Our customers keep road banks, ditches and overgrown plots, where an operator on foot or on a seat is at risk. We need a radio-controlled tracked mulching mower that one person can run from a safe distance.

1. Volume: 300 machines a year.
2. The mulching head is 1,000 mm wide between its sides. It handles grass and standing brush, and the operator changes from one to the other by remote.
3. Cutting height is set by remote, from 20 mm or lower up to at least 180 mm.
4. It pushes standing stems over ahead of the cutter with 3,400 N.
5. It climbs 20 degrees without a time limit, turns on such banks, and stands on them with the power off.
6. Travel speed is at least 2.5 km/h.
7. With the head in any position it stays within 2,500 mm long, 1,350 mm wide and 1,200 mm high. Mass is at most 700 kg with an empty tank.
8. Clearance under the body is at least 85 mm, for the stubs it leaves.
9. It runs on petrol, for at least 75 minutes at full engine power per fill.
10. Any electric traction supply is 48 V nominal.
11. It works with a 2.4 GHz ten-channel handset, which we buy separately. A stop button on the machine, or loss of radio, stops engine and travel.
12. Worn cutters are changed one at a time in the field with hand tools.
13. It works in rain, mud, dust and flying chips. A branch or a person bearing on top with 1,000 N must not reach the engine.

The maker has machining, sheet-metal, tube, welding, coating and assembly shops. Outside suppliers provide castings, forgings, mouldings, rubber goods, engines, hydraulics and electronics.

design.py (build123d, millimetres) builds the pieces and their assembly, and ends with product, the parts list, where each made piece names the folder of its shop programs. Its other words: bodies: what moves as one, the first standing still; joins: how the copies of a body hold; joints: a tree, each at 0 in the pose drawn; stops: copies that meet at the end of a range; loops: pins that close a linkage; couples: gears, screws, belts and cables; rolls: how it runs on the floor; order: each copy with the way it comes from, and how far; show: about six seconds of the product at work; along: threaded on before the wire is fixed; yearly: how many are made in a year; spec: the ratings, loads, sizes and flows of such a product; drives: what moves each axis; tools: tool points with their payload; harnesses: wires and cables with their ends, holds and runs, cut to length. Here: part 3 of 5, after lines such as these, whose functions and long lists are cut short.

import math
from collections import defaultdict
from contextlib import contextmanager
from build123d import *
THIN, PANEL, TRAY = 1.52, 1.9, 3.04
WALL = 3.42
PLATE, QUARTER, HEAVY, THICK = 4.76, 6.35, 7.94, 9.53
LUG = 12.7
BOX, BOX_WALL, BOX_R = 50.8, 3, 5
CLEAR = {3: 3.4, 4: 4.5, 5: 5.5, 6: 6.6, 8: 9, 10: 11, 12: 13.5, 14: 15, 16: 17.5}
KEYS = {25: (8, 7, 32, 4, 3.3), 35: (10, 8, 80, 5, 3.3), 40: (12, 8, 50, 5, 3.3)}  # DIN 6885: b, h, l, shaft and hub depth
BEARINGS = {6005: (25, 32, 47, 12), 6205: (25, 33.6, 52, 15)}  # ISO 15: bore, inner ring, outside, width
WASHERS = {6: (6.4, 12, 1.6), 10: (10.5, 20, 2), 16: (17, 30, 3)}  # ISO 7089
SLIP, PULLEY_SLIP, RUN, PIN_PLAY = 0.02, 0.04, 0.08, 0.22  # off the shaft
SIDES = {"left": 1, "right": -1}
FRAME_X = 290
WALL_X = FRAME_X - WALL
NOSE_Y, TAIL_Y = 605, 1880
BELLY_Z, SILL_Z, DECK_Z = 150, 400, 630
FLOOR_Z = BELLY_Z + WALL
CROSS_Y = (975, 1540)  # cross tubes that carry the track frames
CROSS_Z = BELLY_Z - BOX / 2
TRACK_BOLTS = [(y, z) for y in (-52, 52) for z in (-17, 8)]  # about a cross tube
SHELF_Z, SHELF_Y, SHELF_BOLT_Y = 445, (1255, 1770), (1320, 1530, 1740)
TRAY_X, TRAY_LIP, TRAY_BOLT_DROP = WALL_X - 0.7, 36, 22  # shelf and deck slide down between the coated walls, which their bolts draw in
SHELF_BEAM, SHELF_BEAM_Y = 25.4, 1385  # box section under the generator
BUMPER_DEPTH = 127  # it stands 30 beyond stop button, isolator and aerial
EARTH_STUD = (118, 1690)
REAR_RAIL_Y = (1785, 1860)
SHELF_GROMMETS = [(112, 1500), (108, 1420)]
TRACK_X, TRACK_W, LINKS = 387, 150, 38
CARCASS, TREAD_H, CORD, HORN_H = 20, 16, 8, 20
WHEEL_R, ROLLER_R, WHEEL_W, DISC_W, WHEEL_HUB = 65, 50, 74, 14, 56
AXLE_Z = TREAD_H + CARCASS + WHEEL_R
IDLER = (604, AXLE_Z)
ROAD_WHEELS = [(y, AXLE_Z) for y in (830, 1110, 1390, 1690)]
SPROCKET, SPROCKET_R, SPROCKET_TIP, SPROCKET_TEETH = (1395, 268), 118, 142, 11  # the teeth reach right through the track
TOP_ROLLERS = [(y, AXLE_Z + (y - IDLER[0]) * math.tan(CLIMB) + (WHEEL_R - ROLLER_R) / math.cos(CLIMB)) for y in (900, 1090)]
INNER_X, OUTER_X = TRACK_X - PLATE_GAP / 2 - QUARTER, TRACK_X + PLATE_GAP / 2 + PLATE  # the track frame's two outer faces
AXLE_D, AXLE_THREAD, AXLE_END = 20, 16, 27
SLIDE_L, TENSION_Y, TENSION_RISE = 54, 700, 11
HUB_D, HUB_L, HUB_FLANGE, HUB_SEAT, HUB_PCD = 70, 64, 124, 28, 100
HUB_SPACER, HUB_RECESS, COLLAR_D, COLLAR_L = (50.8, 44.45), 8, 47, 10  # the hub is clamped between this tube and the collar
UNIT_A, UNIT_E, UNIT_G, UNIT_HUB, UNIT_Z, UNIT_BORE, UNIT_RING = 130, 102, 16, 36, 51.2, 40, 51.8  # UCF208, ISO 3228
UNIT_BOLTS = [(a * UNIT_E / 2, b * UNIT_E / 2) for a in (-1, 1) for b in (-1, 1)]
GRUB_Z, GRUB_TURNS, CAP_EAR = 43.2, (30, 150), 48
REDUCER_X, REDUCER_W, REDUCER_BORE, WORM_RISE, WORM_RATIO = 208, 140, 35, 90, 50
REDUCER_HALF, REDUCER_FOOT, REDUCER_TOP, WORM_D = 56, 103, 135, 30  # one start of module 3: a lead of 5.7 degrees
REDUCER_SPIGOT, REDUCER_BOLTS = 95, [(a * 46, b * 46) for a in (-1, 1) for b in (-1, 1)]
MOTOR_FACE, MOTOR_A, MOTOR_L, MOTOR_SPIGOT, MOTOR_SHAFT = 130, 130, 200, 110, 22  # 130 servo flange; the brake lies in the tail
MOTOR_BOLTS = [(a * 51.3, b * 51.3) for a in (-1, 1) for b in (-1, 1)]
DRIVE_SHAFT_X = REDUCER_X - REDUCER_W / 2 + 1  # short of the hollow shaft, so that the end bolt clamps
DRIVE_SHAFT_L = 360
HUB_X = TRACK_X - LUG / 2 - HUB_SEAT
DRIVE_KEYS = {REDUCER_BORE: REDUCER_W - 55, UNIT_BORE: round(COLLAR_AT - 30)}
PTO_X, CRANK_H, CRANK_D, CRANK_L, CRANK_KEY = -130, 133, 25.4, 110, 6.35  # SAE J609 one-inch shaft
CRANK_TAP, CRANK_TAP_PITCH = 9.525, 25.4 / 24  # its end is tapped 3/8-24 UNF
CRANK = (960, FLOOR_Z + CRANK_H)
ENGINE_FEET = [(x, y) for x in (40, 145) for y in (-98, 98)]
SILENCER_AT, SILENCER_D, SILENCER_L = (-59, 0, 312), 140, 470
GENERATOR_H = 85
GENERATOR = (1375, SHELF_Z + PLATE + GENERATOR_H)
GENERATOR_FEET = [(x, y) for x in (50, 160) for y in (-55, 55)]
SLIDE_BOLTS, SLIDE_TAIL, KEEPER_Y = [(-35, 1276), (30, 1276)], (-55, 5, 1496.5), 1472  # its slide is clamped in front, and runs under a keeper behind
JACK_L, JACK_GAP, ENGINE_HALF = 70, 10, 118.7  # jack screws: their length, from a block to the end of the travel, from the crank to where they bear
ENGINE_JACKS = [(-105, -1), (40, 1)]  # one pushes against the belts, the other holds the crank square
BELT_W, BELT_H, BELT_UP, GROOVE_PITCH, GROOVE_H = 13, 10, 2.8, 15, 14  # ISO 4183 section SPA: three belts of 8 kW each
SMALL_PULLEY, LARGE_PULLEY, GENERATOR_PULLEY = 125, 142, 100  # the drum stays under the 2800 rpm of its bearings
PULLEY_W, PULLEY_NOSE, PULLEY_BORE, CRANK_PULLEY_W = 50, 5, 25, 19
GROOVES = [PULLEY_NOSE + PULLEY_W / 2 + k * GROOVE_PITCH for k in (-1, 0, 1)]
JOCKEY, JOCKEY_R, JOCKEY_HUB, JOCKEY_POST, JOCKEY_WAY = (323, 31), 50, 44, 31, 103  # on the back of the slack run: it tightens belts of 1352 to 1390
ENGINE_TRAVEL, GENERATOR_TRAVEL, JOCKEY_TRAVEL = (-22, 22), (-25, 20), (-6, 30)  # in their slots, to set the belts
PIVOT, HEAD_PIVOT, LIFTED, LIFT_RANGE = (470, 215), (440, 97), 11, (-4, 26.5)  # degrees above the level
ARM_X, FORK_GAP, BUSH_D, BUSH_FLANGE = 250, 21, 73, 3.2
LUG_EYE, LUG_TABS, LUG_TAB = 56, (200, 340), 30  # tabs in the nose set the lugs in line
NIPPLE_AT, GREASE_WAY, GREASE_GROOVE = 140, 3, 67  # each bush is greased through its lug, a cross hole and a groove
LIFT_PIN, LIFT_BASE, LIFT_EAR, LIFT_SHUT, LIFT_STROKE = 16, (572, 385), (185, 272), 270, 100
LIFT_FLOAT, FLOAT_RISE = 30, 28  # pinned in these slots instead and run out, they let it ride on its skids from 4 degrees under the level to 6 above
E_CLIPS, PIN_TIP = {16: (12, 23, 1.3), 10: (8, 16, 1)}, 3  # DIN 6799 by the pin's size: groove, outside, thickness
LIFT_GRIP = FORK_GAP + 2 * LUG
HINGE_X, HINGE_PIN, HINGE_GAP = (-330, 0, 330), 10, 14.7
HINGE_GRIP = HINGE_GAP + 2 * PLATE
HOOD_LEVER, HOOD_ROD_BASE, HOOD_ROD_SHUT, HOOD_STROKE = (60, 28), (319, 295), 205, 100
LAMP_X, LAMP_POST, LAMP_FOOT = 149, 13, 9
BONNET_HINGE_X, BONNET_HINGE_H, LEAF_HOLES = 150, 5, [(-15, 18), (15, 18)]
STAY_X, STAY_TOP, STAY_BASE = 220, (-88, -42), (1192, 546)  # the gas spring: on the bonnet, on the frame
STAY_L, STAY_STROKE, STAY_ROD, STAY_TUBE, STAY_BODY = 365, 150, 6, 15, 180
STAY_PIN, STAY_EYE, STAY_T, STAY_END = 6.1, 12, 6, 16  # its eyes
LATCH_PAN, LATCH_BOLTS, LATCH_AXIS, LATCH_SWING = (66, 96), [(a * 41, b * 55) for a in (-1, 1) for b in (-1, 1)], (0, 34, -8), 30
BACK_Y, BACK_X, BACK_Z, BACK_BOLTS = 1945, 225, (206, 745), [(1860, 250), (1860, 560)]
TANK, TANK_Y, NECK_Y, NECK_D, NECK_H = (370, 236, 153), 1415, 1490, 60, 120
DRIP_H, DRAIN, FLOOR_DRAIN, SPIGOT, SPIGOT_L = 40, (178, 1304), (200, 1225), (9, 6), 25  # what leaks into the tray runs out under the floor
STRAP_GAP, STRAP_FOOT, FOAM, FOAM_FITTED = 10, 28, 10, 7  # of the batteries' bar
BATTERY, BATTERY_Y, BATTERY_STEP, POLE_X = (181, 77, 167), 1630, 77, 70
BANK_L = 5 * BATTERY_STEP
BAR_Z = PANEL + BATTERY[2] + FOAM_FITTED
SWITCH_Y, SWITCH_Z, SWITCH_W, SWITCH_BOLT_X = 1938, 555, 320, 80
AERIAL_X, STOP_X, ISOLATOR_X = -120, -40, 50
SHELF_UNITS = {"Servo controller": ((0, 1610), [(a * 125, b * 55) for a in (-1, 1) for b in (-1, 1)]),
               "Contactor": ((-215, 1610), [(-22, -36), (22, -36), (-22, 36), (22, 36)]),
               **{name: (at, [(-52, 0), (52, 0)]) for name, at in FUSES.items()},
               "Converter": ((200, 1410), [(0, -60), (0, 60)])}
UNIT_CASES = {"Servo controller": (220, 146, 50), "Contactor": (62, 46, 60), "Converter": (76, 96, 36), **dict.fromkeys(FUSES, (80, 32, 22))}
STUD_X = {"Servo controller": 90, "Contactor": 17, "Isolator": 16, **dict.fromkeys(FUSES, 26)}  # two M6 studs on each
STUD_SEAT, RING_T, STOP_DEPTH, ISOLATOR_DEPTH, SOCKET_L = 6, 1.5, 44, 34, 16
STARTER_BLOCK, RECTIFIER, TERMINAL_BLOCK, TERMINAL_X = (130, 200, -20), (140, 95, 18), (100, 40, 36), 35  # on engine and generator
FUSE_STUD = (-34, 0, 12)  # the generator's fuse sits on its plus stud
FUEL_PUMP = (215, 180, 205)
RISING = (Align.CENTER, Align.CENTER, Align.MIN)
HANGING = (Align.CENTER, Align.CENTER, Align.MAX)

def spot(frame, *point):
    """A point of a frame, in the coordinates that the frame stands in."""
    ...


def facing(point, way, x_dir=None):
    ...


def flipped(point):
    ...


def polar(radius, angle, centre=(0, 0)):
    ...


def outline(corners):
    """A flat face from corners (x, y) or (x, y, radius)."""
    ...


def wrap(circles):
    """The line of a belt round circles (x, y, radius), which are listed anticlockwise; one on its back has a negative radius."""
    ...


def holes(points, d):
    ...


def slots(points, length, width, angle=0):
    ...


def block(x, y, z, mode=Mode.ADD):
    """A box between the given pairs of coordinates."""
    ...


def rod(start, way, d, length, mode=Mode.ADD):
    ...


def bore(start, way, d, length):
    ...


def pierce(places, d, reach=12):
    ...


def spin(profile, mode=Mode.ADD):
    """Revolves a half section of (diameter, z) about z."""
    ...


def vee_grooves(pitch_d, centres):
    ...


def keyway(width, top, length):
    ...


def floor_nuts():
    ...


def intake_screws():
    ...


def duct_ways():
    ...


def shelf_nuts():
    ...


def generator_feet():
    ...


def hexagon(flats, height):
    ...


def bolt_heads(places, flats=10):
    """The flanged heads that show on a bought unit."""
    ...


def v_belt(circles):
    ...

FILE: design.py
def make_drum_belt():
    return v_belt([(0, 0, LARGE_PULLEY / 2), (*JOCKEY, -JOCKEY_R - BELT_UP), (*HEAD_PIVOT, SMALL_PULLEY / 2)])


def make_generator_belt():
    return v_belt([(*CRANK, SMALL_PULLEY / 2), (*GENERATOR, GENERATOR_PULLEY / 2)])


# ================================================================ bought units
def track_line(out):
    return wrap([(*IDLER, WHEEL_R + out), (*ROAD_WHEELS[-1], WHEEL_R + out), (*SPROCKET, SPROCKET_R + out)])


def link_places(phase):
    """Frames on the track's inner face, a pitch apart from the sprocket's top: x across the track, z outward."""
    line = track_line(CORD)
    top, middle = line.param_at_point((SPROCKET[0], SPROCKET[1] + SPROCKET_R + CORD)), Face(line).center()
    for k in range(LINKS):
        at = (top + (k + phase) / LINKS) % 1
        point, normal = line.position_at(at), line.tangent_at(at).cross(Vector(0, 0, 1))
        yield facing(point, normal if normal.dot(point - middle) > 0 else -normal, (0, 0, 1)) * Pos(0, 0, -CORD)


def make_track():
    def tread(half, bulge, inset, z):
        edge = [(-31 + inset, half), (-14, half), (-7, bulge), (7, bulge), (14, half), (31 - inset, half)]
        return Wire.make_polygon([(x, y, z) for x, y in edge] + [(x, -y, z) for x, y in edge[::-1]])

    lug = Solid.make_loft([tread(15, 27, 0, CARCASS - 5), tread(6, 15, 3, CARCASS + TREAD_H)], ruled=True)
    horn = extrude(Plane.YZ * outline([(-13, 3), (13, 3), (6, -HORN_H), (-6, -HORN_H)]), 4, both=True)
    with BuildPart() as track:
        with BuildSketch():
            add(Face(track_line(CARCASS)))
            add(Face(track_line(0)), mode=Mode.SUBTRACT)
        extrude(amount=TRACK_W / 2, both=True)
        add([at * Pos(x, 0, 0) * lug for x, phase in ((-43, 0.25), (43, 0.75)) for at in link_places(phase)])
        add([at * Pos(x, 0, 0) * horn for x in (-17, 17) for at in link_places(0.5)])
        with Locations(*link_places(0)):
            Box(18, 40, 2 * CARCASS + 2, mode=Mode.SUBTRACT)  # the sprocket's teeth reach between the steel links
        block((0, BACK_Y), (-5, 0), (-TRACK_W, TRACK_W), Mode.SUBTRACT)  # the lugs flatten on the ground
    return track.part


def make_reducer_case():
    with BuildPart() as case:
        with BuildSketch(Plane.YZ):
            add(outline([(-REDUCER_FOOT, -REDUCER_FOOT, 14), (REDUCER_FOOT, -REDUCER_FOOT, 14), (REDUCER_FOOT, REDUCER_TOP, 14), (-REDUCER_FOOT, REDUCER_TOP, 14)]))
        extrude(amount=REDUCER_HALF, both=True)
        for x in (-36, -12, 12, 36):
            block((x - 6, x + 6), (-85, 85), (REDUCER_TOP - 12, REDUCER_TOP), Mode.SUBTRACT)
            block((x - 6, x + 6), (-REDUCER_FOOT, 10 - REDUCER_FOOT), (-85, 60), Mode.SUBTRACT)
        rod((0, REDUCER_FOOT, WORM_RISE), (0, 1, 0), 80, MOTOR_FACE - REDUCER_FOOT - 10)
        with BuildSketch(Plane((0, MOTOR_FACE, WORM_RISE), x_dir=(1, 0, 0), z_dir=(0, 1, 0))):
            RectangleRounded(MOTOR_A, MOTOR_A, 12)
            holes(MOTOR_BOLTS, 8)
        extrude(amount=-14)
        bore((0, MOTOR_FACE, WORM_RISE), (0, -1, 0), MOTOR_SPIGOT + 0.05, 5)
        bore((0, MOTOR_FACE, WORM_RISE), (0, -1, 0), 35.1, 200)
        bore((-REDUCER_HALF, 0, 0), (1, 0, 0), 50.1, 2 * REDUCER_HALF)
        bore((-14.1, 0, 0), (1, 0, 0), 2 * WORM_RISE - WORM_D + 4, 28.2)
        rod((0, -50, REDUCER_TOP - 19), (0, 0, 1), 14, 28)  # breather
    return case.part


def make_reducer_flange():
    face = WALL_X - REDUCER_X
    with BuildPart() as flange:
        spin([(70, REDUCER_HALF), (110, REDUCER_HALF), (110, face - 16), (160, face - 16), (160, face), (REDUCER_SPIGOT, face), (REDUCER_SPIGOT, face + 3), (REDUCER_SPIGOT - 2, face + 4), (70, face + 4)])
        pierce([(*p, face - 8) for p in REDUCER_BOLTS], 10, 16)
    return flange.part


def make_worm_wheel():
    with BuildPart() as wheel:
        Cylinder(25, REDUCER_W)
        Cylinder(WORM_RISE - WORM_D / 2 - 0.5, 28)
        Hole(REDUCER_BORE / 2)
        block((0, REDUCER_BORE / 2 + KEYS[REDUCER_BORE][4]), (-5, 5), (-REDUCER_W, REDUCER_W), Mode.SUBTRACT)
    return wheel.part


def make_worm():
    with BuildPart() as worm:
        spin([(0, -199.9), (35, -199.9), (35, -175), (WORM_D, -175), (WORM_D, -85), (35, -85), (35, -6), (MOTOR_SHAFT, -6), (MOTOR_SHAFT, -57), (0, -57)])
        block((0, 13.8), (-3, 3), (-57, 0), Mode.SUBTRACT)
    return worm.part


def make_servo_stator():
    with BuildPart() as motor:
        with BuildSketch():
            RectangleRounded(MOTOR_A, MOTOR_A, 12)
            holes(MOTOR_BOLTS, CLEAR[8])
        extrude(amount=12)
        with BuildSketch(Plane.XY.offset(12)):
            RegularPolygon(63, 8, major_radius=False, rotation=22.5)
            with PolarLocations(63, 4), GridLocations(0, 11, 1, 4):
                Rectangle(8, 5, mode=Mode.SUBTRACT)  # cooling ribs
        extrude(amount=MOTOR_L - 12)
        rod((0, 0, 0), (0, 0, -1), MOTOR_SPIGOT, 4)
        rod((0, 0, MOTOR_L), (0, 0, 1), 64, 30)  # encoder cap
        rod((44, 0, MOTOR_L), (0, 0, 1), 22, 16)  # gland of the lead for winding and brake
        bore((0, 0, -5), (0, 0, 1), 25.1, MOTOR_L + 20)
        bore((0, 0, 29.9), (0, 0, 1), 66, 115.2)
    return motor.part


def make_servo_rotor():
    with BuildPart() as rotor:
        spin([(0, -57), (MOTOR_SHAFT, -57), (MOTOR_SHAFT, -5), (25, -5), (25, 30), (64, 30), (64, 145), (25, 145), (25, MOTOR_L + 12), (0, MOTOR_L + 12)])
        block((8, 13.5), (-3, 3), (-52, -12))
    return rotor.part


def studs(middle, x):
    """A pair of M6 terminal studs."""
    for s in (-1, 1):
        for d, length in ((16, STUD_SEAT), (6, STUD_SEAT + 12)):
            rod(spot(Pos(middle), s * x, 0, 0), (0, 0, 1), d, length)


def terminal_block(top):
    with Locations(top):
        Box(*TERMINAL_BLOCK, align=HANGING)
    studs(top, TERMINAL_X)


def bank(s):
    """One of the engine's two cylinders: z runs along its bore."""
    return Pos(95 + 12 * s, 0, 0) * Rot(45 * s, 0, 0)


def make_engine_block():
    with BuildPart() as engine:
        with BuildSketch(Plane.YZ):
            add(outline([(-118, -CRANK_H), (118, -CRANK_H), (125, 20, 40), (50, 125, 30), (-50, 125, 30), (-125, 20, 40)]))
        extrude(amount=190)
        for s in (-1, 1):
            with BuildSketch(Plane(bank(s)).offset(90)):
                RectangleRounded(105, 100, 25)
            extrude(amount=150)
            with BuildSketch(*[Plane(bank(s)).offset(z) for z in range(125, 235, 14)]):
                RectangleRounded(140, 130, 25)
            extrude(amount=5)
            with BuildSketch(Plane(bank(s)).offset(236)):
                RectangleRounded(140, 120, 18)
            extrude(amount=36)
            rod(spot(bank(s), 30, -60 * s, 254), tuple(bank(s).y_axis.direction * -s), 20, 30)  # the spark plug's boot
        block((60, 190), (-45, 45), (120, 250))  # manifold and carburettor with its throttle and choke actuators
        rod((60, 150, -35), (1, 0, 0), 75, 130)  # starter
        terminal_block(STARTER_BLOCK)
        rod((90, -110, -60), (0, -1, 0), 70, 80)  # oil filter
        rod((32, 0, 120), (0, 0, 1), 14, 210)  # dipstick tube
        bore((0, 0, 0), (1, 0, 0), 35.1, 185)
        bore((39.9, 0, 0), (1, 0, 0), 150, 110.2)
        for x, y in ENGINE_FEET:
            bore((x, y, -CRANK_H), (0, 0, 1), 10, 26)
    return engine.part


def make_crankshaft():
    with BuildPart() as crank:
        spin([(0, -180), (35, -180), (35, -150), (140, -150), (140, -125), (45, -125), (45, -65), (140, -65), (140, -40), (35, -40), (35, 3),
              (CRANK_D, 3), (CRANK_D, CRANK_L), (CRANK_TAP, CRANK_L), (CRANK_TAP, CRANK_L - 30), (0, CRANK_L - 30)])
        block((9, CRANK_D / 2 + 2.8), (-CRANK_KEY / 2, CRANK_KEY / 2), (8, CRANK_L - 4))
    return crank.part


def make_valve_cover():
    with BuildPart() as cover:
        with BuildSketch():
            RectangleRounded(125, 105, 18)
        extrude(amount=36, taper=14)
        with GridLocations(112, 92, 2, 2) as ears:
            Cylinder(7, 14, align=RISING)
        bolt_heads([at * Pos(0, 0, 14) for at in ears.local_locations], 9)
        with GridLocations(22, 0, 4, 1):
            Box(3, 103, 20, align=RISING)  # ribs
        with BuildSketch(Plane.YZ.offset(58)), Locations((0, 26)):  # lifting eye
            SlotOverall(52, 30, rotation=90)
            holes([(0, 11)], 17)
        extrude(amount=3)
    return cover.part


def make_oil_cap():
    with BuildPart() as cap:
        Cylinder(17, 12, align=RISING)
        block((-15, 15), (-3, 3), (12, 26))
    return cap.part


def make_dipstick():
    with BuildPart() as stick:
        Cylinder(10, 16, align=RISING)
        with BuildSketch(Plane.YZ):
            add(outline([(-6, 14), (6, 14), (30, 52, 14), (-30, 52, 14)]))
            slots([(0, 38)], 24, 16)
        extrude(amount=5, both=True)
    return stick.part


def make_fan_shroud():
    with BuildPart() as shroud:
        with BuildSketch(Plane.YZ.offset(190)):
            half = [(95, -CRANK_H + 3, 40), (165, -30, 40), (228, 115, 40), (120, 250, 40)]
            add(outline(half + [flipped(p) for p in half[::-1]]))
        extrude(amount=125, taper=8)
        with BuildSketch(Plane.YZ.offset(315)):  # a sunk facet over each cylinder
            for s in (-1, 1):
                add(outline([(s * y, z) for y, z in ((142, 0), (230, 110), (125, 235), (112, 200), (160, 110))]))
        extrude(amount=-7, mode=Mode.SUBTRACT)
        with BuildSketch(Plane.YZ.offset(315)):  # the seams of the middle cover
            for s in (-1, 1):
                add(outline([(s * y, z) for y, z in ((62, 108), (65, 108), (120, 226), (117, 226))]))
        extrude(amount=-3, mode=Mode.SUBTRACT)
        rod((305, 0, 0), (1, 0, 0), 250, 38)
        with BuildSketch(Plane.YZ.offset(343)):  # vents round its rim, between the bolts
            for k in range(5):
                with PolarLocations(124, 8, 101.5 + 72 * k, 56):
                    Rectangle(12, 7)
        extrude(amount=-22, mode=Mode.SUBTRACT)
        with BuildSketch(Plane.YZ.offset(343)):  # the fan's grille
            for d in range(228, 80, -30):
                Circle(d / 2)
                Circle(d / 2 - 9, mode=Mode.SUBTRACT)
            for turn in (0, 45, 90, 135):
                Rectangle(240, 7, rotation=turn, mode=Mode.SUBTRACT)
        extrude(amount=-15, mode=Mode.SUBTRACT)
        rim = [facing((335, *polar(116, 90 + 72 * k)), (1, 0, 0)) for k in range(5)]
        with Locations(*rim):
            Cylinder(8.5, 10, align=HANGING)
            Cylinder(10, 10, align=RISING, mode=Mode.SUBTRACT)
        with BuildSketch(Plane.YZ.offset(310)):  # control plate with key switch, choke knob and throttle lever
            add(outline([(-60, 128, 8), (60, 128, 8), (105, 222, 10), (-105, 222, 10)]))
            slots([(-25, 205)], 100, 9)
        extrude(amount=12)
        rod((322, 0, 150), (1, 0, 0), 24, 6)
        rod((322, 58, 196), (1, 0, 0), 20, 12)
        block((314, 340), (-28, -22), (202, 208))
        bolt_heads(rim + [facing((322, y, 155), (1, 0, 0)) for y in (-55, 55)])
        rod(FUEL_PUMP, (0, 0, -1), 7, 20)
        rod(spot(Pos(FUEL_PUMP), 0, 0, -14), (0, 0, -1), 44, 50)
    return shroud.part

def make_air_box():
    with BuildPart() as box:
        with BuildSketch(Plane.XY.offset(250)), Locations((180, 0)):
            RectangleRounded(250, 230, 40)
        extrude(amount=115, taper=9)
        fillet(box.edges().group_by(Axis.Z)[-1], 14)
        with BuildSketch(Plane.XY.offset(365)), Locations((180, 0)):  # raised crown
            RectangleRounded(180, 130, 8)
        extrude(amount=3, taper=40)
        for s in (-1, 1):  # a rib beside the crown, and a sunk panel in each end
            block((92, 268), (s * 74 - 3, s * 74 + 3), (360, 367))
            with BuildSketch(Plane(Pos(180 + s * 125, 0, 250) * Rot(0, -9 * s, 0) * facing((0, 0, 60), (s, 0, 0), (0, s, 0)))):
                Trapezoid(160, 70, 82)
            extrude(amount=3, both=True, mode=Mode.SUBTRACT)
        for y in (-22, 22):  # hooks for the breather hose
            block((58, 70), (y - 12, y + 12), (300, 304))
        with BuildSketch(Plane.XY.offset(262)), Locations((180, 0)):  # the lid's rim, and a toggle clip on each side
            RectangleRounded(254, 234, 42)
        extrude(amount=6)
        with Locations((200, 0, 252)), GridLocations(0, 226, 1, 2):
            Box(18, 18, 52, align=RISING)
    return box.part


def make_silencer():
    with BuildPart() as silencer:
        end = SILENCER_L / 2
        spin([(0, -end), (SILENCER_D - 12, -end), (SILENCER_D, 6 - end), (SILENCER_D, end - 6), (SILENCER_D - 12, end), (42, end), (42, end + 35),
              (56, end + 50), (56, end + 68), (50, end + 68), (50, end + 50), (36, end + 35), (36, end - 20), (0, end - 20)])
        for row in range(-4, 5):  # the slotted heat shield
            with BuildSketch(Plane((*polar(SILENCER_D / 2 - 4, 26 * row), 0), x_dir=(0, 0, 1), z_dir=(*polar(1, 26 * row), 0))):
                with GridLocations(84, 0, 5 - row % 2, 1):
                    SlotOverall(40, 11)
            extrude(amount=5, mode=Mode.SUBTRACT)
        for s in (-1, 1):  # a bead is pressed into each end
            spin([(96, s * end), (100, s * (end - 2)), (108, s * (end - 2)), (112, s * end)], Mode.SUBTRACT)
        bolt_heads([facing((*polar(SILENCER_D / 2, turn), z), (*polar(1, turn), 0)) for turn in (-26, 26) for z in (-212, -168, 168, 212)])
    return silencer.part


def make_exhaust_pipe(s):
    x, _, z = SILENCER_AT
    port = spot(bank(s), -70, 40 * s, 254)
    with BuildPart() as pipe:
        with BuildLine() as path:
            FilletPolyline(port, (x, *port[1:]), (x, port[1], z - SILENCER_D / 2), radius=25)
        with BuildSketch(Plane(port, z_dir=(1, 0, 0))):
            Circle(15)
        sweep(path=path.wire())
    return pipe.part


def make_clutch():
    length = CRANK_L + 1 - 3 - PULLEY_NOSE - CRANK_PULLEY_W
    with BuildPart() as clutch:
        rim = SMALL_PULLEY + 2 * BELT_UP
        spin([(CRANK_D, 0), (40, 0), (40, PULLEY_NOSE), (rim, PULLEY_NOSE), *vee_grooves(SMALL_PULLEY, GROOVES), (rim, 56), (146, 56), (146, length - 2),
              (50, length - 2), (50, length), (CRANK_D, length)])
        keyway(CRANK_KEY, CRANK_D / 2 + 3, length)
    return clutch.part


def make_generator():
    with BuildPart() as generator:
        with BuildSketch(Plane.YZ.offset(5)):
            Circle(80)
            with PolarLocations(80, 18):
                Rectangle(14, 10, mode=Mode.SUBTRACT)
        extrude(amount=200)
        for x in sorted({x for x, _ in GENERATOR_FEET}):
            block((x - 15, x + 15), (-68, 68), (-GENERATOR_H, -35))
        terminal_block(RECTIFIER)
        for x, y in GENERATOR_FEET:
            bore((x, y, -GENERATOR_H), (0, 0, 1), 8, 20)
        bore((0, 0, 0), (1, 0, 0), 25.1, 195)
        bore((39.9, 0, 0), (1, 0, 0), 92, 120.2)
    return generator.part


def make_generator_rotor():
    groove = 3 + PULLEY_NOSE + CRANK_PULLEY_W / 2
    rim = GENERATOR_PULLEY + 2 * BELT_UP
    with BuildPart() as rotor:
        spin([(0, -190), (25, -190), (25, -160), (90, -160), (90, -40), (25, -40), (25, groove - 12), (rim, groove - 12), *vee_grooves(GENERATOR_PULLEY, [groove]),
              (rim, groove + 12), (0, groove + 12)])
    return rotor.part


def make_jockey_hub():
    with BuildPart() as hub:
        spin([(12.2, 0), (24, 0), (24, 10), (36, 10), (36, JOCKEY_HUB - 10), (24, JOCKEY_HUB - 10), (24, JOCKEY_HUB), (12.2, JOCKEY_HUB)])
    return hub.part


def make_jockey_wheel():
    with BuildPart() as wheel:
        rim, edge = 2 * JOCKEY_R, (JOCKEY_HUB - PULLEY_W) / 2
        half = [(36.1, 9.9), (24.1, 9.9), (24.1, 4), (46, 4), (46, 19), (rim - 7, 19), (rim - 7, edge), (rim, edge)]
        spin(half + [(d, JOCKEY_HUB - z) for d, z in half[::-1]])
    return wheel.part


def make_lift_cylinder():
    with BuildPart() as cylinder:
        half = FORK_GAP / 2 - 0.5
        rod((-half, 0, 0), (1, 0, 0), 40, 2 * half)
        block((-half, half), (-16, 16), (0, 46))
        rod((0, 0, 45), (0, 0, 1), 50, LIFT_SHUT - LIFT_FLOAT - 90)
        block((-28, 28), (-20, 90), (45, 90))  # pump, tank and check valves
        rod((0, 59, 90), (0, 0, 1), 60, 115)  # motor
        bore((0, 0, 65), (0, 0, 1), 25.1, LIFT_SHUT)
        bore((-half, 0, 0), (1, 0, 0), LIFT_PIN, 2 * half)
    return cylinder.part


def make_lift_ram():
    with BuildPart() as ram:
        half = LIFT_GRIP / 2
        rod((0, 0, 65 - LIFT_SHUT), (0, 0, 1), 25, LIFT_SHUT - LIFT_FLOAT - 105)
        rod((-half, 0, 0), (1, 0, 0), 36, 2 * half)
        block((-half, half), (-18, 18), (-44 - LIFT_FLOAT, 0))
        block((-LUG / 2 - 0.5, LUG / 2 + 0.5), (-20, 20), (-34 - LIFT_FLOAT, 20), Mode.SUBTRACT)
        bore((-half, 0, 0), (1, 0, 0), LIFT_PIN, 2 * half)
    return ram.part


def make_hood_actuator():
    with BuildPart() as housing:
        rod((-LUG / 2, 0, 0), (1, 0, 0), 22, LUG)
        block((-LUG / 2, LUG / 2), (-10, 10), (0, 24))
        with BuildSketch(Plane.XY.offset(22)), Locations((0, 19)):
            SlotCenterToCenter(38, 44, rotation=90)
        extrude(amount=30)
        rod((0, 0, 50), (0, 0, 1), 33, HOOD_ROD_SHUT - 80)
        rod((0, 38, 50), (0, 0, 1), 34, 62)
        bore((0, 0, 54), (0, 0, 1), 16.1, HOOD_ROD_SHUT)
        bore((-LUG / 2, 0, 0), (1, 0, 0), HINGE_PIN, LUG)
    return housing.part


def make_hood_rod():
    with BuildPart() as ram:
        rod((0, 0, 54 - HOOD_ROD_SHUT), (0, 0, 1), 16, HOOD_ROD_SHUT - 82)
        block((-LUG / 2, LUG / 2), (-9, 9), (-29, 0))
        rod((-LUG / 2, 0, 0), (1, 0, 0), 20, LUG)
        bore((-LUG / 2, 0, 0), (1, 0, 0), HINGE_PIN, LUG)
    return ram.part


def make_lamp():
    with BuildPart() as lamp:
        with BuildSketch(Plane.XZ.offset(-8)), Locations((0, 31)):
            RectangleRounded(92, 46, 9)
        extrude(amount=32)
        for x in range(-36, 37, 12):
            block((x - 2, x + 2), (7, 26), (12, 52))
            block((x - 2, x + 2), (-16, 26), (52, 57))  # the fins run on over the top
        for x in (-40, 0, 40):  # the bezel's screws
            for s in (-1, 1):
                rod((x, -24, 31 + s * (18 if x else 19.5)), (0, -1, 0), 4, 1.2)
        block((-14, 14), (-8, 8), (-2, 9))
        block((-17, 17), (-11, 11), (-LAMP_FOOT, 3 - LAMP_FOOT))  # the stirrup in which it tilts
        for x in (-17, 14):
            block((x, x + 3), (-11, 11), (-LAMP_FOOT, 7))
        bolt_heads([facing((s * 17, 0, 1), (s, 0, 0)) for s in (-1, 1)], 8)
        for s in (-1, 1):
            rod((s * 44, -6, 31), (s, 0, 0), 16, 8)
        with BuildSketch(Plane.XZ.offset(24)), Locations((0, 31)):
            RectangleRounded(78, 32, 5)
        extrude(amount=-5, mode=Mode.SUBTRACT)
        rod((0, 0, -LAMP_FOOT), (0, 0, -1), 8, 11)
    return lamp.part


def make_lamp_lens():
    with BuildPart() as lens:
        with BuildSketch(Plane.XZ.offset(19)), Locations((0, 31)):
            RectangleRounded(78, 32, 5)
        extrude(amount=2)
        with BuildSketch(Plane.XZ.offset(20)), Locations((0, 31)), GridLocations(24, 15, 3, 2):
            Circle(6.5)
        extrude(amount=4)
    return lens.part


def make_latch_pan():
    with BuildPart() as latch:
        with BuildSketch():
            RectangleRounded(96, 124, 7)
            holes(LATCH_BOLTS, CLEAR[5])
        extrude(amount=2)
        with BuildSketch():
            RectangleRounded(*LATCH_PAN, 8)
        extrude(amount=-20)
        with BuildSketch(Plane.XY.offset(2)):
            RectangleRounded(LATCH_PAN[0] - 4, LATCH_PAN[1] - 4, 6)
        extrude(amount=-20, mode=Mode.SUBTRACT)
        rod((0, -39, -18), (0, 0, 1), 10, 17)  # lock barrel
        block((-0.6, 0.6), (-42, -36), (-4, 0), Mode.SUBTRACT)
        bore((-40, *LATCH_AXIS[1:]), (1, 0, 0), 5.1, 80)
        back = [spot(Pos(*LATCH_AXIS) * Rot(-LATCH_SWING, 0, 0), 0, -3, z)[1:] for z in (-5, -25)]
        extrude(Plane.YZ * outline([(LATCH_AXIS[1] + 3, -10), *back, (LATCH_AXIS[1] + 3, -28)]), 8.5, both=True, mode=Mode.SUBTRACT)
    return latch.part


def make_latch_paddle():
    _, y, z = LATCH_AXIS
    with BuildPart() as paddle:
        block((-25, 25), (-30, y + 3), (-2, 1))
        rod((-30.8, y, z), (1, 0, 0), 13, 61.6)
        rod((-33, y, z), (1, 0, 0), 5, 66)
        extrude(Plane.YZ * outline([(y - 3, -4), (y - 3, -54), (y + 2, -54), (y + 13, -42), (y + 13, -40), (y + 3, -40), (y + 3, -4)]), 8, both=True)
    return paddle.part


def make_hinge_base():
    with BuildPart() as leaf:
        block((-25, 25), (7, 52), (0, 3))
        for x in (-25, 12.6):
            rod((x, 0, BONNET_HINGE_H), (1, 0, 0), 9.6, 12.4)
            block((x, x + 12.4), (0, 8), (0, 3))
            block((x, x + 12.4), (3 - BONNET_HINGE_H, 3), (BONNET_HINGE_H, BONNET_HINGE_H + 11))  # stop
        rod((-25, 0, BONNET_HINGE_H), (1, 0, 0), 5, 50)
        pierce([(x, y + 24, 0) for x, y in LEAF_HOLES], CLEAR[5])
    return leaf.part


def make_hinge_leaf():
    with BuildPart() as leaf:
        block((-25, 25), (-28, -7), (0, 3))
        block((-12.5, 12.5), (-8, 0), (0, 3))
        rod((-12.5, 0, BONNET_HINGE_H), (1, 0, 0), 9.6, 25)
        bore((-13, 0, BONNET_HINGE_H), (1, 0, 0), 5.05, 26)
        pierce([(x, -y, 0) for x, y in LEAF_HOLES], CLEAR[5])
    return leaf.part


def stay_eye(x, way):
    with BuildPart() as eye:  # a flat eye at x, its neck pointing along way
        Cylinder(STAY_EYE / 2, STAY_T)
        with Locations((way * (STAY_END - 3) / 2, 0, 0)):
            Box(STAY_END - 3, 0.8 * STAY_EYE, STAY_T)
        with Locations(Location((way * (STAY_END - 1.5), 0, 0), (0, 90, 0))):
            Cylinder(0.45 * STAY_EYE, 3)  # the round shoulder
        Cylinder(STAY_PIN / 2, STAY_T, mode=Mode.SUBTRACT)
    return eye.part.moved(Location((x, 0, 0)))


def make_stay_tube():
    with BuildPart() as tube:
        with Locations(Location((STAY_END, 0, 0), (0, 90, 0))):
            Cylinder(STAY_TUBE / 2, STAY_BODY, align=RISING)
        fillet(tube.faces().sort_by(Axis.X)[0].edges(), 0.2 * STAY_TUBE)
        fillet(tube.faces().sort_by(Axis.X)[-1].edges(), 0.1 * STAY_TUBE)
        with Locations(Location((STAY_END + STAY_BODY - 0.6 * STAY_TUBE, 0, 0), (0, 90, 0))):
            Torus(STAY_TUBE / 2 + 0.6, 1.2, mode=Mode.SUBTRACT)  # the groove rolled in to hold the rod's guide
        with Locations(Location((STAY_END + STAY_BODY, 0, 0), (0, 90, 0))):
            Cylinder(STAY_ROD / 2 + 0.1, STAY_BODY - 6, align=HANGING, mode=Mode.SUBTRACT)
        add(stay_eye(0, 1))
    return tube.part


def make_stay_rod():
    with BuildPart() as piston:
        with Locations(Location((STAY_L - STAY_END, 0, 0), (0, 90, 0))):
            Cylinder(STAY_ROD / 2, STAY_L - 2 * STAY_END - 8 - STAY_STROKE, align=HANGING)  # its inner end stops short of the tube's end when pushed in
        add(stay_eye(STAY_L, -1))
    return piston.part


def make_fuel_cap():
    with BuildPart() as cap:
        spin([(NECK_D, -14), (76, -14), (76, -2), (84, 0), (84, 10), (76, 14), (0, 14), (0, 0), (NECK_D, 0)])
        with Locations((0, 0, 8)), PolarLocations(46, 8):
            Cylinder(8, 24, mode=Mode.SUBTRACT)
    return cap.part


def make_fuel_tap():
    with BuildPart() as tap:
        hexagon(19, 24)
        rod((0, 0, -12), (0, 0, 1), 10, 12)
        rod((0, 0, 24), (0, 0, 1), 8, 10)
        rod((0, 0, 12), (1, 0, 0), 8, 14)
        block((12, 15), (-4, 4), (4, 30))
        Hole(2.5)
    return tap.part


def make_battery():
    with BuildPart() as battery:
        Box(*BATTERY, align=RISING)
        chamfer(battery.edges(), 2)
        studs((0, 0, BATTERY[2]), POLE_X)
    return battery.part


def shelf_unit(name, foot):
    """A boxed unit on a foot plate."""
    length, width, height = UNIT_CASES[name]
    with BuildPart() as unit:
        with BuildSketch():
            RectangleRounded(*foot, 5)
            holes(SHELF_UNITS[name][1], CLEAR[6])
        extrude(amount=4)
        with BuildSketch():
            RectangleRounded(length, width, 4)
        extrude(amount=height)
        if name in STUD_X:
            studs((0, 0, height), STUD_X[name])
    return unit.part


def make_servo_controller():
    with BuildPart() as controller:
        add(shelf_unit("Servo controller", (270, 150)))
        for y in range(-60, 61, 10):
            block((-60, 60), (y - 1.5, y + 1.5), (50, 62))
    return controller.part


def make_contactor():
    return shelf_unit("Contactor", (66, 92))


def make_fuse_holder():
    return shelf_unit("Main fuse", (124, 36))


def make_generator_fuse():
    x, _, height = FUSE_STUD
    with BuildPart() as fuse:
        with BuildSketch():
            with Locations((x / 2, 0)):
                SlotCenterToCenter(-x, 18)
            holes([(0, 0)], CLEAR[6])
        extrude(amount=RING_T)
        block((x - 11, x + 11), (-11, 11), (0, height))
        for d, length in ((16, STUD_SEAT), (6, STUD_SEAT + 12)):
            rod(FUSE_STUD, (0, 0, 1), d, length)
    return fuse.part


def make_converter():
    return shelf_unit("Converter", (80, 140))


def make_receiver():
    with BuildPart() as receiver:
        Box(47, 26, 15, align=RISING)
        chamfer(receiver.edges().filter_by(Axis.Z), 2)
    return receiver.part


def make_aerial():
    with BuildPart() as aerial:
        spin([(0, -14), (22, -14), (22, 0), (44, 0), (42, 30), (34, 36), (0, 36)])
    return aerial.part


def make_stop_button():
    with BuildPart() as button:
        spin([(0, -14), (22, -14), (22, 0), (29.5, 0), (29.5, 11), (18, 11), (18, 20), (40, 20), (40, 31), (30, 38), (0, 39)])
        block((-9, 9), (-5, 5), (-STOP_DEPTH, -14))
    return button.part


def make_isolator():
    with BuildPart() as switch:
        spin([(0, -14), (22, -14), (22, 0), (56, 0), (56, ISOLATOR_DEPTH), (0, ISOLATOR_DEPTH)])
        block((-10, 10), (-3, 3), (-42, -14))
        studs((0, 0, ISOLATOR_DEPTH), STUD_X["Isolator"])
    return switch.part


def make_rod_socket():
    with BuildPart() as socket:
        spin([(0, -SOCKET_L), (22, -SOCKET_L), (22, 0), (30, 0), (30, 4), (24, 4), (24, SOCKET_L), (0, SOCKET_L)])
    return socket.part


def make_panel_nut():
    with BuildPart() as nut:
        hexagon(27, 6)
        Hole(11)
    return nut.part


# ================================================================ the copies, in the order of assembly
UP, DOWN, AHEAD, ASTERN, PORT, STARBOARD = (0, 0, 1), (0, 0, -1), (0, -1, 0), (0, 1, 0), (1, 0, 0), (-1, 0, 0)
PLACES, BODIES, STANDARD = defaultdict(list), defaultdict(list, frame=[]), {}
JOINS, ORDER, JOINTS, COUPLES, LOOPS, DRIVES, HARNESSES = [], [], [], [], [], [], []
BENCH = [dict(frame=Location(), body="frame", steps=ORDER)]
UPRIGHT = Plane.YZ.location  # stands a piece that is drawn flat in the machine's side view


def turned(way):
    """A direction of the work in hand, in the product's frame."""
    frame = BENCH[-1]["frame"]
    return [round(v, 6) for v in Vector(spot(frame, *way)) - frame.position]


def lay(piece, at=Location(), body=None):
    """Gives a copy its place and its body, and returns its name."""
    PLACES[piece].append(BENCH[-1]["frame"] * at)
    name = f"{piece}-{len(PLACES[piece])}"
    BODIES[body or BENCH[-1]["body"]].append(name)
    return name


def step(names, way=None, travel=0):
    """A step of the order: from a direction, along a list of moves, or "wound" in place."""
    if isinstance(way, str):
        how = {"in_place": way}  # endless belts and tracks are laid over their slackened wheels and then tightened
    elif isinstance(way, list):
        how = {"path": [turned(move) for move in way]}
    else:
        how = {"from": turned(way), "travel": travel} if way else {}
    BENCH[-1]["steps"].append({"put": list(names), **how})
    return names


def join(how, name, *others):
    JOINS.extend([name, other, how] for other in others)


def put(piece, at=Location(), way=None, travel=0, body=None, **joins):
    name, = step([lay(piece, at, body)], way, travel)
    for how, others in joins.items():
        join(how, name, *([others] if isinstance(others, str) else others))
    return name


@contextmanager
def working_on(frame=Location(), body=None, steps=None):
    last = BENCH[-1]
    BENCH.append(dict(frame=last["frame"] * frame, body=body or last["body"], steps=last["steps"] if steps is None else steps))
    yield
    BENCH.pop()


@contextmanager
def group(name, way=None, travel=0, frame=Location(), body=None):
    """What is put inside is built aside, and then goes in as one."""
    steps = []
    with working_on(frame, body, steps):
        yield
    BENCH[-1]["steps"].append({"group": name, "steps": steps})
    step(["@" + name], way, travel)


def outward(at):
    return tuple(at.z_axis.direction)


def sideways(s, x, point, x_dir=UP):
    """A frame at x on side s whose z points away from the machine's middle."""
    return facing((s * x, *point), (s, 0, 0), x_dir)


def behind(at, grip):
    return at * Pos(0, 0, -grip) * Rot(180, 0, 0)


def unscrewed(at, length, away):
    """A fastener's way out: along its axis, and then away if it sits in a closed room."""
    return [Vector(outward(at)) * length, away] if away else outward(at), length


def screws(kind, d, length, places, body=None, away=None, patch=True):
    """Screws that no nut locks are bought with a locking patch."""
    piece, standard = f"{kind} M{d}x{length}", {"Bolt": "ISO4017", "Cap screw": "ISO4762", "Button screw": "ISO7380", "Set screw": "ISO4026"}[kind]
    if patch or piece not in STANDARD:
        STANDARD[piece] = f"{standard} M{d}x{length}" + " with locking patch" * patch
    return [put(piece, at, *unscrewed(at, length + 2, away), body) for at in places]


def nuts(d, places, kind="Lock nut", away=None):
    STANDARD[f"{kind} M{d}"] = {"Lock nut": "ISO7040", "Nut": "ISO4032"}[kind] + f" M{d}"
    return [put(f"{kind} M{d}", at, *unscrewed(at, 2 * d + 2, away)) for at in places]


def stud_nuts(places, away=None):
    """The nuts of terminal studs, each under an insulating cap."""
    for at, nut in zip(places, nuts(6, places, away=away)):
        put("Terminal cap", at * Pos(0, 0, 0.5), *unscrewed(at, 14, away), press=nut)


def bolted(d, length, grip, places, kind="Bolt", away=None, head_away=None):
    screws(kind, d, length, places, away=head_away, patch=False)
    nuts(d, [behind(at, grip) for at in places], away=away)


def washers(d, places):
    """Lays a washer at each place, and returns the places on top of them."""
    STANDARD[f"Plain washer M{d}"] = f"ISO7089 M{d}"
    for at in places:
        put(f"Plain washer M{d}", at, outward(at), 30)
    return [at * Pos(0, 0, WASHERS[d][2]) for at in places]


def clinch_nuts(d, sheet, places):
    STANDARD[f"Clinch nut M{d}"] = f"CLINCH M{d}"
    for at in places:
        put(f"Clinch nut M{d}", at, outward(at), 10, press=sheet)


def panel_screws(places):
    for at in places:
        put("Panel washer", at, outward(at), 10)
        screws("Button screw", 6, 12, [at * Pos(0, 0, 1.6)])


def panel_mounted(piece, at, thickness):
    put(piece, at, outward(at), 60)
    put("Panel nut", behind(at, thickness), outward(behind(at, 0)), 50)


def keyed(d, shaft, z):
    at = shaft * facing((d / 2 - KEYS[d][3], 0, z), PORT, UP)
    return put(f"Key {KEYS[d][0]}", at, outward(at), 12)


def pinned(pin, centre, s=1):
    """A headed pin through a fork, from side s, and its clip."""
    d, grip = {"Lift pin": (LIFT_PIN, LIFT_GRIP), "Hinge pin": (HINGE_PIN, HINGE_GRIP)}[pin]
    at = facing(centre, (-s, 0, 0), DOWN) * Pos(0, 0, -grip / 2)
    name = put(pin, at, (s, 0, 0), grip + 8)
    STANDARD[f"{pin} clip"] = f"DIN6799 {E_CLIPS[d][0]}"
    put(f"{pin} clip", at * Pos(0, 0, grip + 0.45), UP, 20, snap=name)


def flange_unit(at, shaft, capped, travel=70):
    """A UCF208 unit over four bolts that already stand in the plate."""
    step([lay("Flange unit", at), lay("Flange unit ring", at, shaft)], outward(at), travel)
    nuts(14, [at * Pos(x, y, UNIT_G) for x, y in UNIT_BOLTS])
    screws("Set screw", 8, 6, [at * facing((*polar((UNIT_BORE - SLIP) / 2 + 6, turn), GRUB_Z), (*polar(1, turn), 0)) for turn in GRUB_TURNS], shaft)
    if capped:
        put("Bearing cap", at * Pos(0, 0, UNIT_HUB), outward(at), 30)
        screws("Cap screw", 5, 30, [at * Pos(0, s * CAP_EAR, UNIT_HUB + 20) for s in (-1, 1)])


def end_bolt(at, away=None):
    put("End washer", at, *unscrewed(at, 12, away))
    screws("Bolt", 10, 25, [at * Pos(0, 0, PLATE)], away=away)


def hinge(name, on, at, axis=STARBOARD, **more):
    JOINTS.append({"name": name, "type": "hinge", "on": on, "moves": name, "at": list(at), "axis": list(axis), **more})


def push_rod(name, pieces, on, base, lever, eye, shut, stroke, travel, way=UP, drawn=(Location(), Location())):
    """A rod that swings at its base and closes a loop at its eye."""
    line = Vector(eye) - Vector(base)
    fixed, moving = step([lay(pieces[0], facing(base, line, PORT) * drawn[0], name + " swing"), lay(pieces[1], facing(eye, line, PORT) * drawn[1], name)], way, travel)
    frame = BENCH[-1]["frame"]
    hinge(name + " swing", on, spot(frame, *base), range=[-25, 25])  # the eye turns freely on its pin, and only the linkage limits it
    JOINTS.append({"name": name, "type": "slide", "on": name + " swing", "moves": name, "at": spot(frame, *eye), "axis": turned(line.normalized()),
                   "range": [round(shut - line.length, 1), round(shut + stroke - line.length, 1)]})
    LOOPS.append({"between": [name, lever], "at": spot(frame, *eye), "axis": PORT})
    return [fixed, moving]


def jack(x, face, z, s, travel):
    """A tension block that stands on side s of what it pushes, and the place of its screw."""
    return facing((x, face + s * (travel + JACK_GAP), z), (0, s, 0), UP), facing((x, face + s * JACK_L, z + TENSION_RISE), (0, s, 0), PORT)


def engine_jacks():
    return [jack(x, CRANK[0] + s * ENGINE_HALF, FLOOR_Z, s, ENGINE_TRAVEL[1]) for x, s in ENGINE_JACKS]


def jack_screw(name, seat, head):
    with group(name, *unscrewed(head, 48, (0, 0, 600))):
        screws("Bolt", 10, JACK_L, [head], patch=False)
        put("Nut M10", seat * Pos(TENSION_RISE, 0, LUG / 2), outward(behind(head, 0)), JACK_L)


def weld_frame():
    floor = put("Floor pan")
    clinch_nuts(6, floor, floor_nuts())
    put("Earth stud", Pos(*EARTH_STUD, BELLY_Z), DOWN, 20, press=floor)
    for at, _ in engine_jacks():
        put("Tension block", at, UP, 30, weld=floor)
    sides = []
    for side, s in SIDES.items():
        with group(f"{side} wall", (s, 0, 0), 30):
            sides.append(put("Blind frame side" if s > 0 else "Frame side", Pos(s * (FRAME_X - WALL / 2), 0, 0), weld=floor))
            clinch_nuts(6, sides[-1], [behind(sideways(s, FRAME_X, p), WALL) for p in BACK_BOLTS])
    with group("rear rail", UP, 60):
        clinch_nuts(6, put("Rear rail", weld=sides), [facing((s * SWITCH_BOLT_X, REAR_RAIL_Y[1] - 18, DECK_Z - WALL), DOWN) for s in (-1, 1)])
    put("Stay post", facing((WALL_X, *STAY_BASE), STARBOARD), STARBOARD, 30, weld=sides[0])
    with group("fan duct", STARBOARD, 30):
        duct = put("Fan duct", weld=(sides[0], floor))
        clinch_nuts(6, duct, [behind(at, THIN) for at in intake_screws()])
    put("Drain spigot", Pos(*FLOOR_DRAIN, FLOOR_Z), UP, 20, weld=floor)
    put("Bumper", Pos(0, TAIL_Y + BUMPER_DEPTH / 2, BELLY_Z + BOX / 2 + 2), ASTERN, 30, weld=floor)
    for y in CROSS_Y:
        tube = put("Cross tube", Pos(0, y, CROSS_Z), DOWN, 30, weld=floor)
        for s in (1, -1):
            put("Track flange", Pos(s * (INNER_X - THICK / 2), y, CROSS_Z), (s, 0, 0), 30, weld=tube)
    put("Battery tray", Pos(0, BATTERY_Y, FLOOR_Z), [(0, 0, 100), (0, -100, 0), (0, 0, 450)], weld=floor)
    put("Battery post", Pos(0, BATTERY_Y - BANK_L / 2 - STRAP_GAP, FLOOR_Z), UP, 500, weld=floor)
    forks = [(s * ARM_X, k) for s in (1, -1) for k in (1, -1)]
    lugs = [put("Lift lug", Pos(x + k * (FORK_GAP + LUG) / 2, 0, 0), AHEAD, 30, weld=floor) for x, k in forks]
    for lug, (x, k) in zip(lugs, forks):
        way = (0, *polar(1, NIPPLE_AT))
        put("Pivot bush", facing((x + k * (FORK_GAP / 2 - BUSH_FLANGE), *PIVOT), (k, 0, 0), way), [(-k * (LUG + 0.2), 0, 0), (0, -120, 0)], press=lug)
        put("Grease nipple", facing((x + k * (FORK_GAP + LUG) / 2, *polar(LUG_EYE, NIPPLE_AT, PIVOT)), way, PORT), way, 20)
    for at in duct_ways():
        put("Duct grommet", at, outward(at), 15, snap=duct)


def fit_track_drive(side, s):
    """Reducer and motor, bolted to the frame's wall."""
    sprocket, motor = f"{side} sprocket", f"{side} motor"
    centre, face = sideways(s, REDUCER_X, SPROCKET), facing((s * REDUCER_X, SPROCKET[0] + MOTOR_FACE, SPROCKET[1] + WORM_RISE), ASTERN, DOWN)
    with group(f"{side} drive", [(-s * 12, 0, 0), (0, 0, 500)]):
        _, _, wheel, worm = step([lay("Reducer case", Pos(centre.position)), lay("Reducer flange", centre), lay("Worm wheel", centre, sprocket), lay("Worm", face, motor)])
        servo = step([lay("Servo stator", face), lay("Servo rotor", face, motor)], ASTERN, 70)
        screws("Cap screw", 8, 25, [face * Pos(x, y, 12) for x, y in MOTOR_BOLTS])
    screws("Bolt", 10, 20, [sideways(s, FRAME_X, SPROCKET) * Pos(x, y, 0) for x, y in REDUCER_BOLTS])
    hinge(sprocket, "frame", (s * TRACK_X, *SPROCKET), PORT)
    hinge(motor, "frame", face.position, ASTERN)
    COUPLES.append({"follows": motor, "drive": sprocket, "ratio": WORM_RATIO, "between": [worm, wheel], "unit": True})
    # 4.8 N m at 3000 rpm through 50:1 at 75 %: 2.85 km/h, and 375 W of heat. The controller limits the peak to the reducer's rating.
    # Such a worm holds only at rest, so springs close a brake in the motor whenever the power is off.
    DRIVES.append({"joint": sprocket, "by": servo, "rated": 180, "peak": 340, "speed": 360, "brake": True})


def fit_wheel(name, s, piece, point, way, slides):
    """A wheel on its bearings, clamped between the track plates by its axle."""
    at, width = sideways(s, TRACK_X, point), BEARINGS[6005][3]

    def close(end):
        seat = end * Pos(0, 0, WHEEL_W / 2 - width)
        _, outer = step([lay("Wheel bearing inner", seat), lay("Wheel bearing outer", seat, name)], outward(end), 25)
        join("press", outer, wheel)
        return put("Axle spacer", behind(end, -WHEEL_W / 2), outward(end), 25)

    with group(name, way, 150):
        wheel = put(piece, at * Pos(0, 0, -WHEEL_W / 2), body=name)
        spacer = close(behind(at, 0))
        sleeve = put("Bearing sleeve", at * Pos(0, 0, width - WHEEL_W / 2), (s, 0, 0), WHEEL_W, press=spacer)
        join("press", sleeve, close(at))
    faces = [sideways(s, OUTER_X + slides * LUG, point), behind(sideways(s, INNER_X - slides * LUG, point), 0)]
    for face in faces * slides:
        put("Tension slide", Pos(spot(face, 0, 0, -LUG / 2)), outward(face), 20)
    put("Idler axle" if slides else "Wheel axle", sideways(s, (OUTER_X + INNER_X) / 2, point), (s, 0, 0), 220)
    nuts(AXLE_THREAD, washers(AXLE_THREAD, faces))
    hinge(name, "frame", at.position, PORT)
    return name, wheel


def fit_track_unit(side, s):
    sprocket, out, unit = f"{side} sprocket", (s, 0, 0), sideways(s, OUTER_X, SPROCKET) * Rot(0, 0, -45 * s)
    with group(f"{side} track frame", out, 200):
        inner = put("Inner track plate", Pos(s * (INNER_X + QUARTER / 2), 0, 0))
        spacers = [put("Plate spacer", Pos(s * TRACK_X, y, AXLE_Z + 10), out, 30, weld=inner) for y in CROSS_Y]
        outer = put("Outer track plate", Pos(s * (OUTER_X - PLATE / 2), 0, 0), out, 30, weld=spacers)
        blocks = [facing((s * x, TENSION_Y, AXLE_Z), ASTERN, (k, 0, 0)) for x, k in ((OUTER_X, s), (INNER_X, -s))]
        for at, plate in zip(blocks, (outer, inner)):
            put("Tension block", at, tuple(at.x_axis.direction), 20, weld=plate)
            screws("Bolt", 10, 90, [at * Pos(TENSION_RISE, 0, IDLER[0] + SLIDE_L / 2 + 90 - TENSION_Y)], patch=False)
            nuts(10, [behind(at * Pos(TENSION_RISE, 0, 0), LUG / 2)], "Nut", away=(0, -150, 0))
        wheels = [fit_wheel(f"{side} idler", s, "Road wheel", IDLER, DOWN, 1)]
        wheels += [fit_wheel(f"{side} wheel {k}", s, "Road wheel", p, DOWN, 0) for k, p in enumerate(ROAD_WHEELS, 1)]
        wheels += [fit_wheel(f"{side} roller {k}", s, "Top roller", p, UP, 0) for k, p in enumerate(TOP_ROLLERS, 1)]
        screws("Bolt", 14, 40, [behind(unit * Pos(x, y, 0), PLATE) for x, y in UNIT_BOLTS], patch=False)
    flanges = [behind(sideways(s, INNER_X, (y + a, CROSS_Z + b)), THICK) for y in CROSS_Y for a, b in TRACK_BOLTS[::-1]]
    bolted(10, 30, THICK + QUARTER, flanges, away=(0, 0, -150), head_away=(0, 0, -150))
    hub, shaft = sideways(s, HUB_X, SPROCKET), sideways(s, DRIVE_SHAFT_X, SPROCKET)
    with working_on(body=sprocket):
        with group(sprocket, [(s * 14, 0, 0), (0, 0, 400)]):
            put("Sprocket hub", hub)
            put("Hub spacer", behind(hub, -HUB_RECESS), (-s, 0, 0), 20)
            teeth = put("Sprocket", hub * Pos(0, 0, HUB_SEAT), out, 50)
            screws("Bolt", 10, 25, [hub * Pos(*polar(HUB_PCD / 2, 45 + 90 * k), HUB_SEAT + LUG) for k in range(4)])
        with group(f"{side} shaft", out, DRIVE_SHAFT_L):
            put("Drive shaft", shaft)
            for d, z in DRIVE_KEYS.items():
                keyed(d, shaft, z)
        end_bolt(behind(shaft, 1), away=(0, 0, 400))
    flange_unit(unit, sprocket, capped=True)
    track = put("Track", Pos(s * TRACK_X, 0, 0) * UPRIGHT, "wound")
    COUPLES.extend({"follows": name, "drive": sprocket, "between": [wheel, teeth], "belt": track} for name, wheel in wheels)


def fit_engine():
    at, shaft = Pos(PTO_X, *CRANK), facing((PTO_X, *CRANK), STARBOARD, UP)
    for name, places in zip(("front jack", "rear jack"), engine_jacks()):
        jack_screw(name, *places)
    with group("engine", UP, 600):
        covers = [at * bank(s) * Pos(0, 0, 272) for s in (-1, 1)]
        step([*(lay(piece, at) for piece in ("Engine block", "Fan shroud", "Air box", "Front exhaust pipe", "Rear exhaust pipe")), lay("Crankshaft", shaft, "crank"),
              lay("Silencer", at * facing(SILENCER_AT, AHEAD, UP)), *(lay("Valve cover", c) for c in covers),
              *(lay("Oil cap", c * Pos(0, 0, 36)) for c in covers), lay("Dipstick", at * Pos(32, 0, 330))])
        with working_on(body="crank"):
            put("Crank pulley", shaft * Pos(0, 0, 3), STARBOARD, 130)
            put("Clutch", shaft * Pos(0, 0, 3 + PULLEY_NOSE + CRANK_PULLEY_W), STARBOARD, 100)
            put("End washer", shaft * Pos(0, 0, CRANK_L + 1), STARBOARD, 12)
            put("Crank bolt", shaft * Pos(0, 0, CRANK_L + 1 + PLATE), STARBOARD, 30)
    screws("Bolt", 10, 25, washers(10, [facing((PTO_X + x, CRANK[0] + y, BELLY_Z), DOWN, PORT) for x, y in ENGINE_FEET]))
    hinge("crank", "frame", shaft.position)


def pole(k, sign):
    """The top of a pole of battery k, counted from the front; the blocks stand turn about."""
    return (sign * (-1) ** k * POLE_X, BATTERY_Y + (k - 2) * BATTERY_STEP, FLOOR_Z + PANEL + BATTERY[2] + STUD_SEAT)


def fit_batteries():
    for k in (4, 3, 2, 1, 0):
        put("Battery", Pos(0, pole(k, 1)[1], FLOOR_Z + PANEL) * Rot(0, 0, 180 * k), [(0, 0, 220), (0, -70, 0), (0, 0, 300)])
    with group("battery bar", [(0, 11, 0), (0, 0, 80), (0, 500, 0)], frame=Pos(0, BATTERY_Y, FLOOR_Z)):
        put("Battery pad", Pos(0, 0, BAR_Z), DOWN, 200, glue=put("Battery bar"))
    screws("Bolt", 6, 10, [Pos(0, BATTERY_Y + BANK_L / 2 + STRAP_FOOT, FLOOR_Z + PANEL)], away=(0, 0, 300))
    for k in (1, 2, 3):
        put("Battery link", Pos(pole(k, 1)) * Pos(0, BATTERY_STEP / 2, 0) * Rot(0, 0, 90), UP, 30)
        stud_nuts([Pos(p) * Pos(0, 0, PANEL) for p in (pole(k, 1), pole(k + 1, -1))])
    # The leads go on, and their poles are capped, while the batteries are still open from above.
    stud_nuts([Pos(pole(k, sign)) * Pos(0, 0, RING_T * rings) for k, sign, rings in ((4, 1, 1), (1, -1, 2), (0, 1, 2), (0, -1, 2))])
    stud_nuts([Pos(PTO_X, *CRANK) * Pos(STARTER_BLOCK) * Pos(s * TERMINAL_X, 0, STUD_SEAT + RING_T) for s in (1, -1)], away=(0, 100, 0))
    nuts(6, [Pos(*EARTH_STUD, FLOOR_Z + RING_T)])

def fit_shelf():
    shaft = facing((PTO_X, *GENERATOR), STARBOARD)
    with group("shelf", UP, 300):
        shelf = put("Shelf")
        put("Shelf beam", Pos(0, SHELF_BEAM_Y, SHELF_Z - TRAY - SHELF_BEAM / 2), DOWN, 50, weld=shelf)
        put("Slide keeper", Pos(0, KEEPER_Y, SHELF_Z), UP, 20, weld=shelf)
        x, y = generator_feet()[0]
        seat, head = jack(x, y - 13, SHELF_Z, -1, -GENERATOR_TRAVEL[0])
        put("Tension block", seat, UP, 30, weld=shelf)
        clinch_nuts(6, shelf, shelf_nuts())
        for p in SHELF_GROMMETS:
            put("Shelf grommet", Pos(*p, SHELF_Z), UP, 15, snap=shelf)
        with group("generator", [(0, GENERATOR_TRAVEL[0], 0), (0, 0, 200)]):
            step([lay("Generator", Pos(PTO_X, *GENERATOR)), lay("Generator rotor", shaft, "generator")])
            put("Generator slide", Pos(0, 0, SHELF_Z), DOWN, 20)
            plus = Pos(PTO_X, *GENERATOR) * Pos(RECTIFIER) * Pos(-TERMINAL_X, 0, STUD_SEAT)
            put("Generator fuse", plus, UP, 30)
            stud_nuts([plus * Pos(0, 0, RING_T)])
            screws("Bolt", 8, 20, [facing((*p, SHELF_Z), DOWN, ASTERN) for p in generator_feet()])
        jack_screw("generator jack", seat, head)
        screws("Bolt", 6, 16, washers(6, [Pos(*p, SHELF_Z + PLATE) for p in SLIDE_BOLTS]))
        for name, (at, bolts) in SHELF_UNITS.items():
            put(name, Pos(*at, SHELF_Z), UP, 30)
            screws("Bolt", 6, 12, [Pos(at[0] + x, at[1] + y, SHELF_Z + 4) for x, y in bolts])
    screws("Bolt", 6, 12, [sideways(s, FRAME_X, (y, SHELF_Z - TRAY_BOLT_DROP)) for s in (1, -1) for y in SHELF_BOLT_Y])
    belt = put("Generator belt", Pos(PTO_X - 3 - PULLEY_NOSE - CRANK_PULLEY_W / 2, 0, 0) * UPRIGHT, "wound")
    hinge("generator", "frame", shaft.position)
    COUPLES.append({"follows": "generator", "drive": "crank", "between": ["Generator rotor-1", "Crank pulley-1"], "belt": belt})
    with group("switch panel", UP, 150):
        put("Switch panel")
        panel_mounted("Aerial", facing((AERIAL_X, SWITCH_Y, SWITCH_Z), ASTERN, PORT), TRAY)
        panel_mounted("Stop button", facing((STOP_X, SWITCH_Y, SWITCH_Z), ASTERN, PORT), TRAY)
        panel_mounted("Isolator", facing((ISOLATOR_X, SWITCH_Y - TRAY, SWITCH_Z), AHEAD, PORT), TRAY)
    screws("Bolt", 6, 12, [Pos(s * SWITCH_BOLT_X, REAR_RAIL_Y[1] - 18, DECK_Z + TRAY) for s in (-1, 1)])
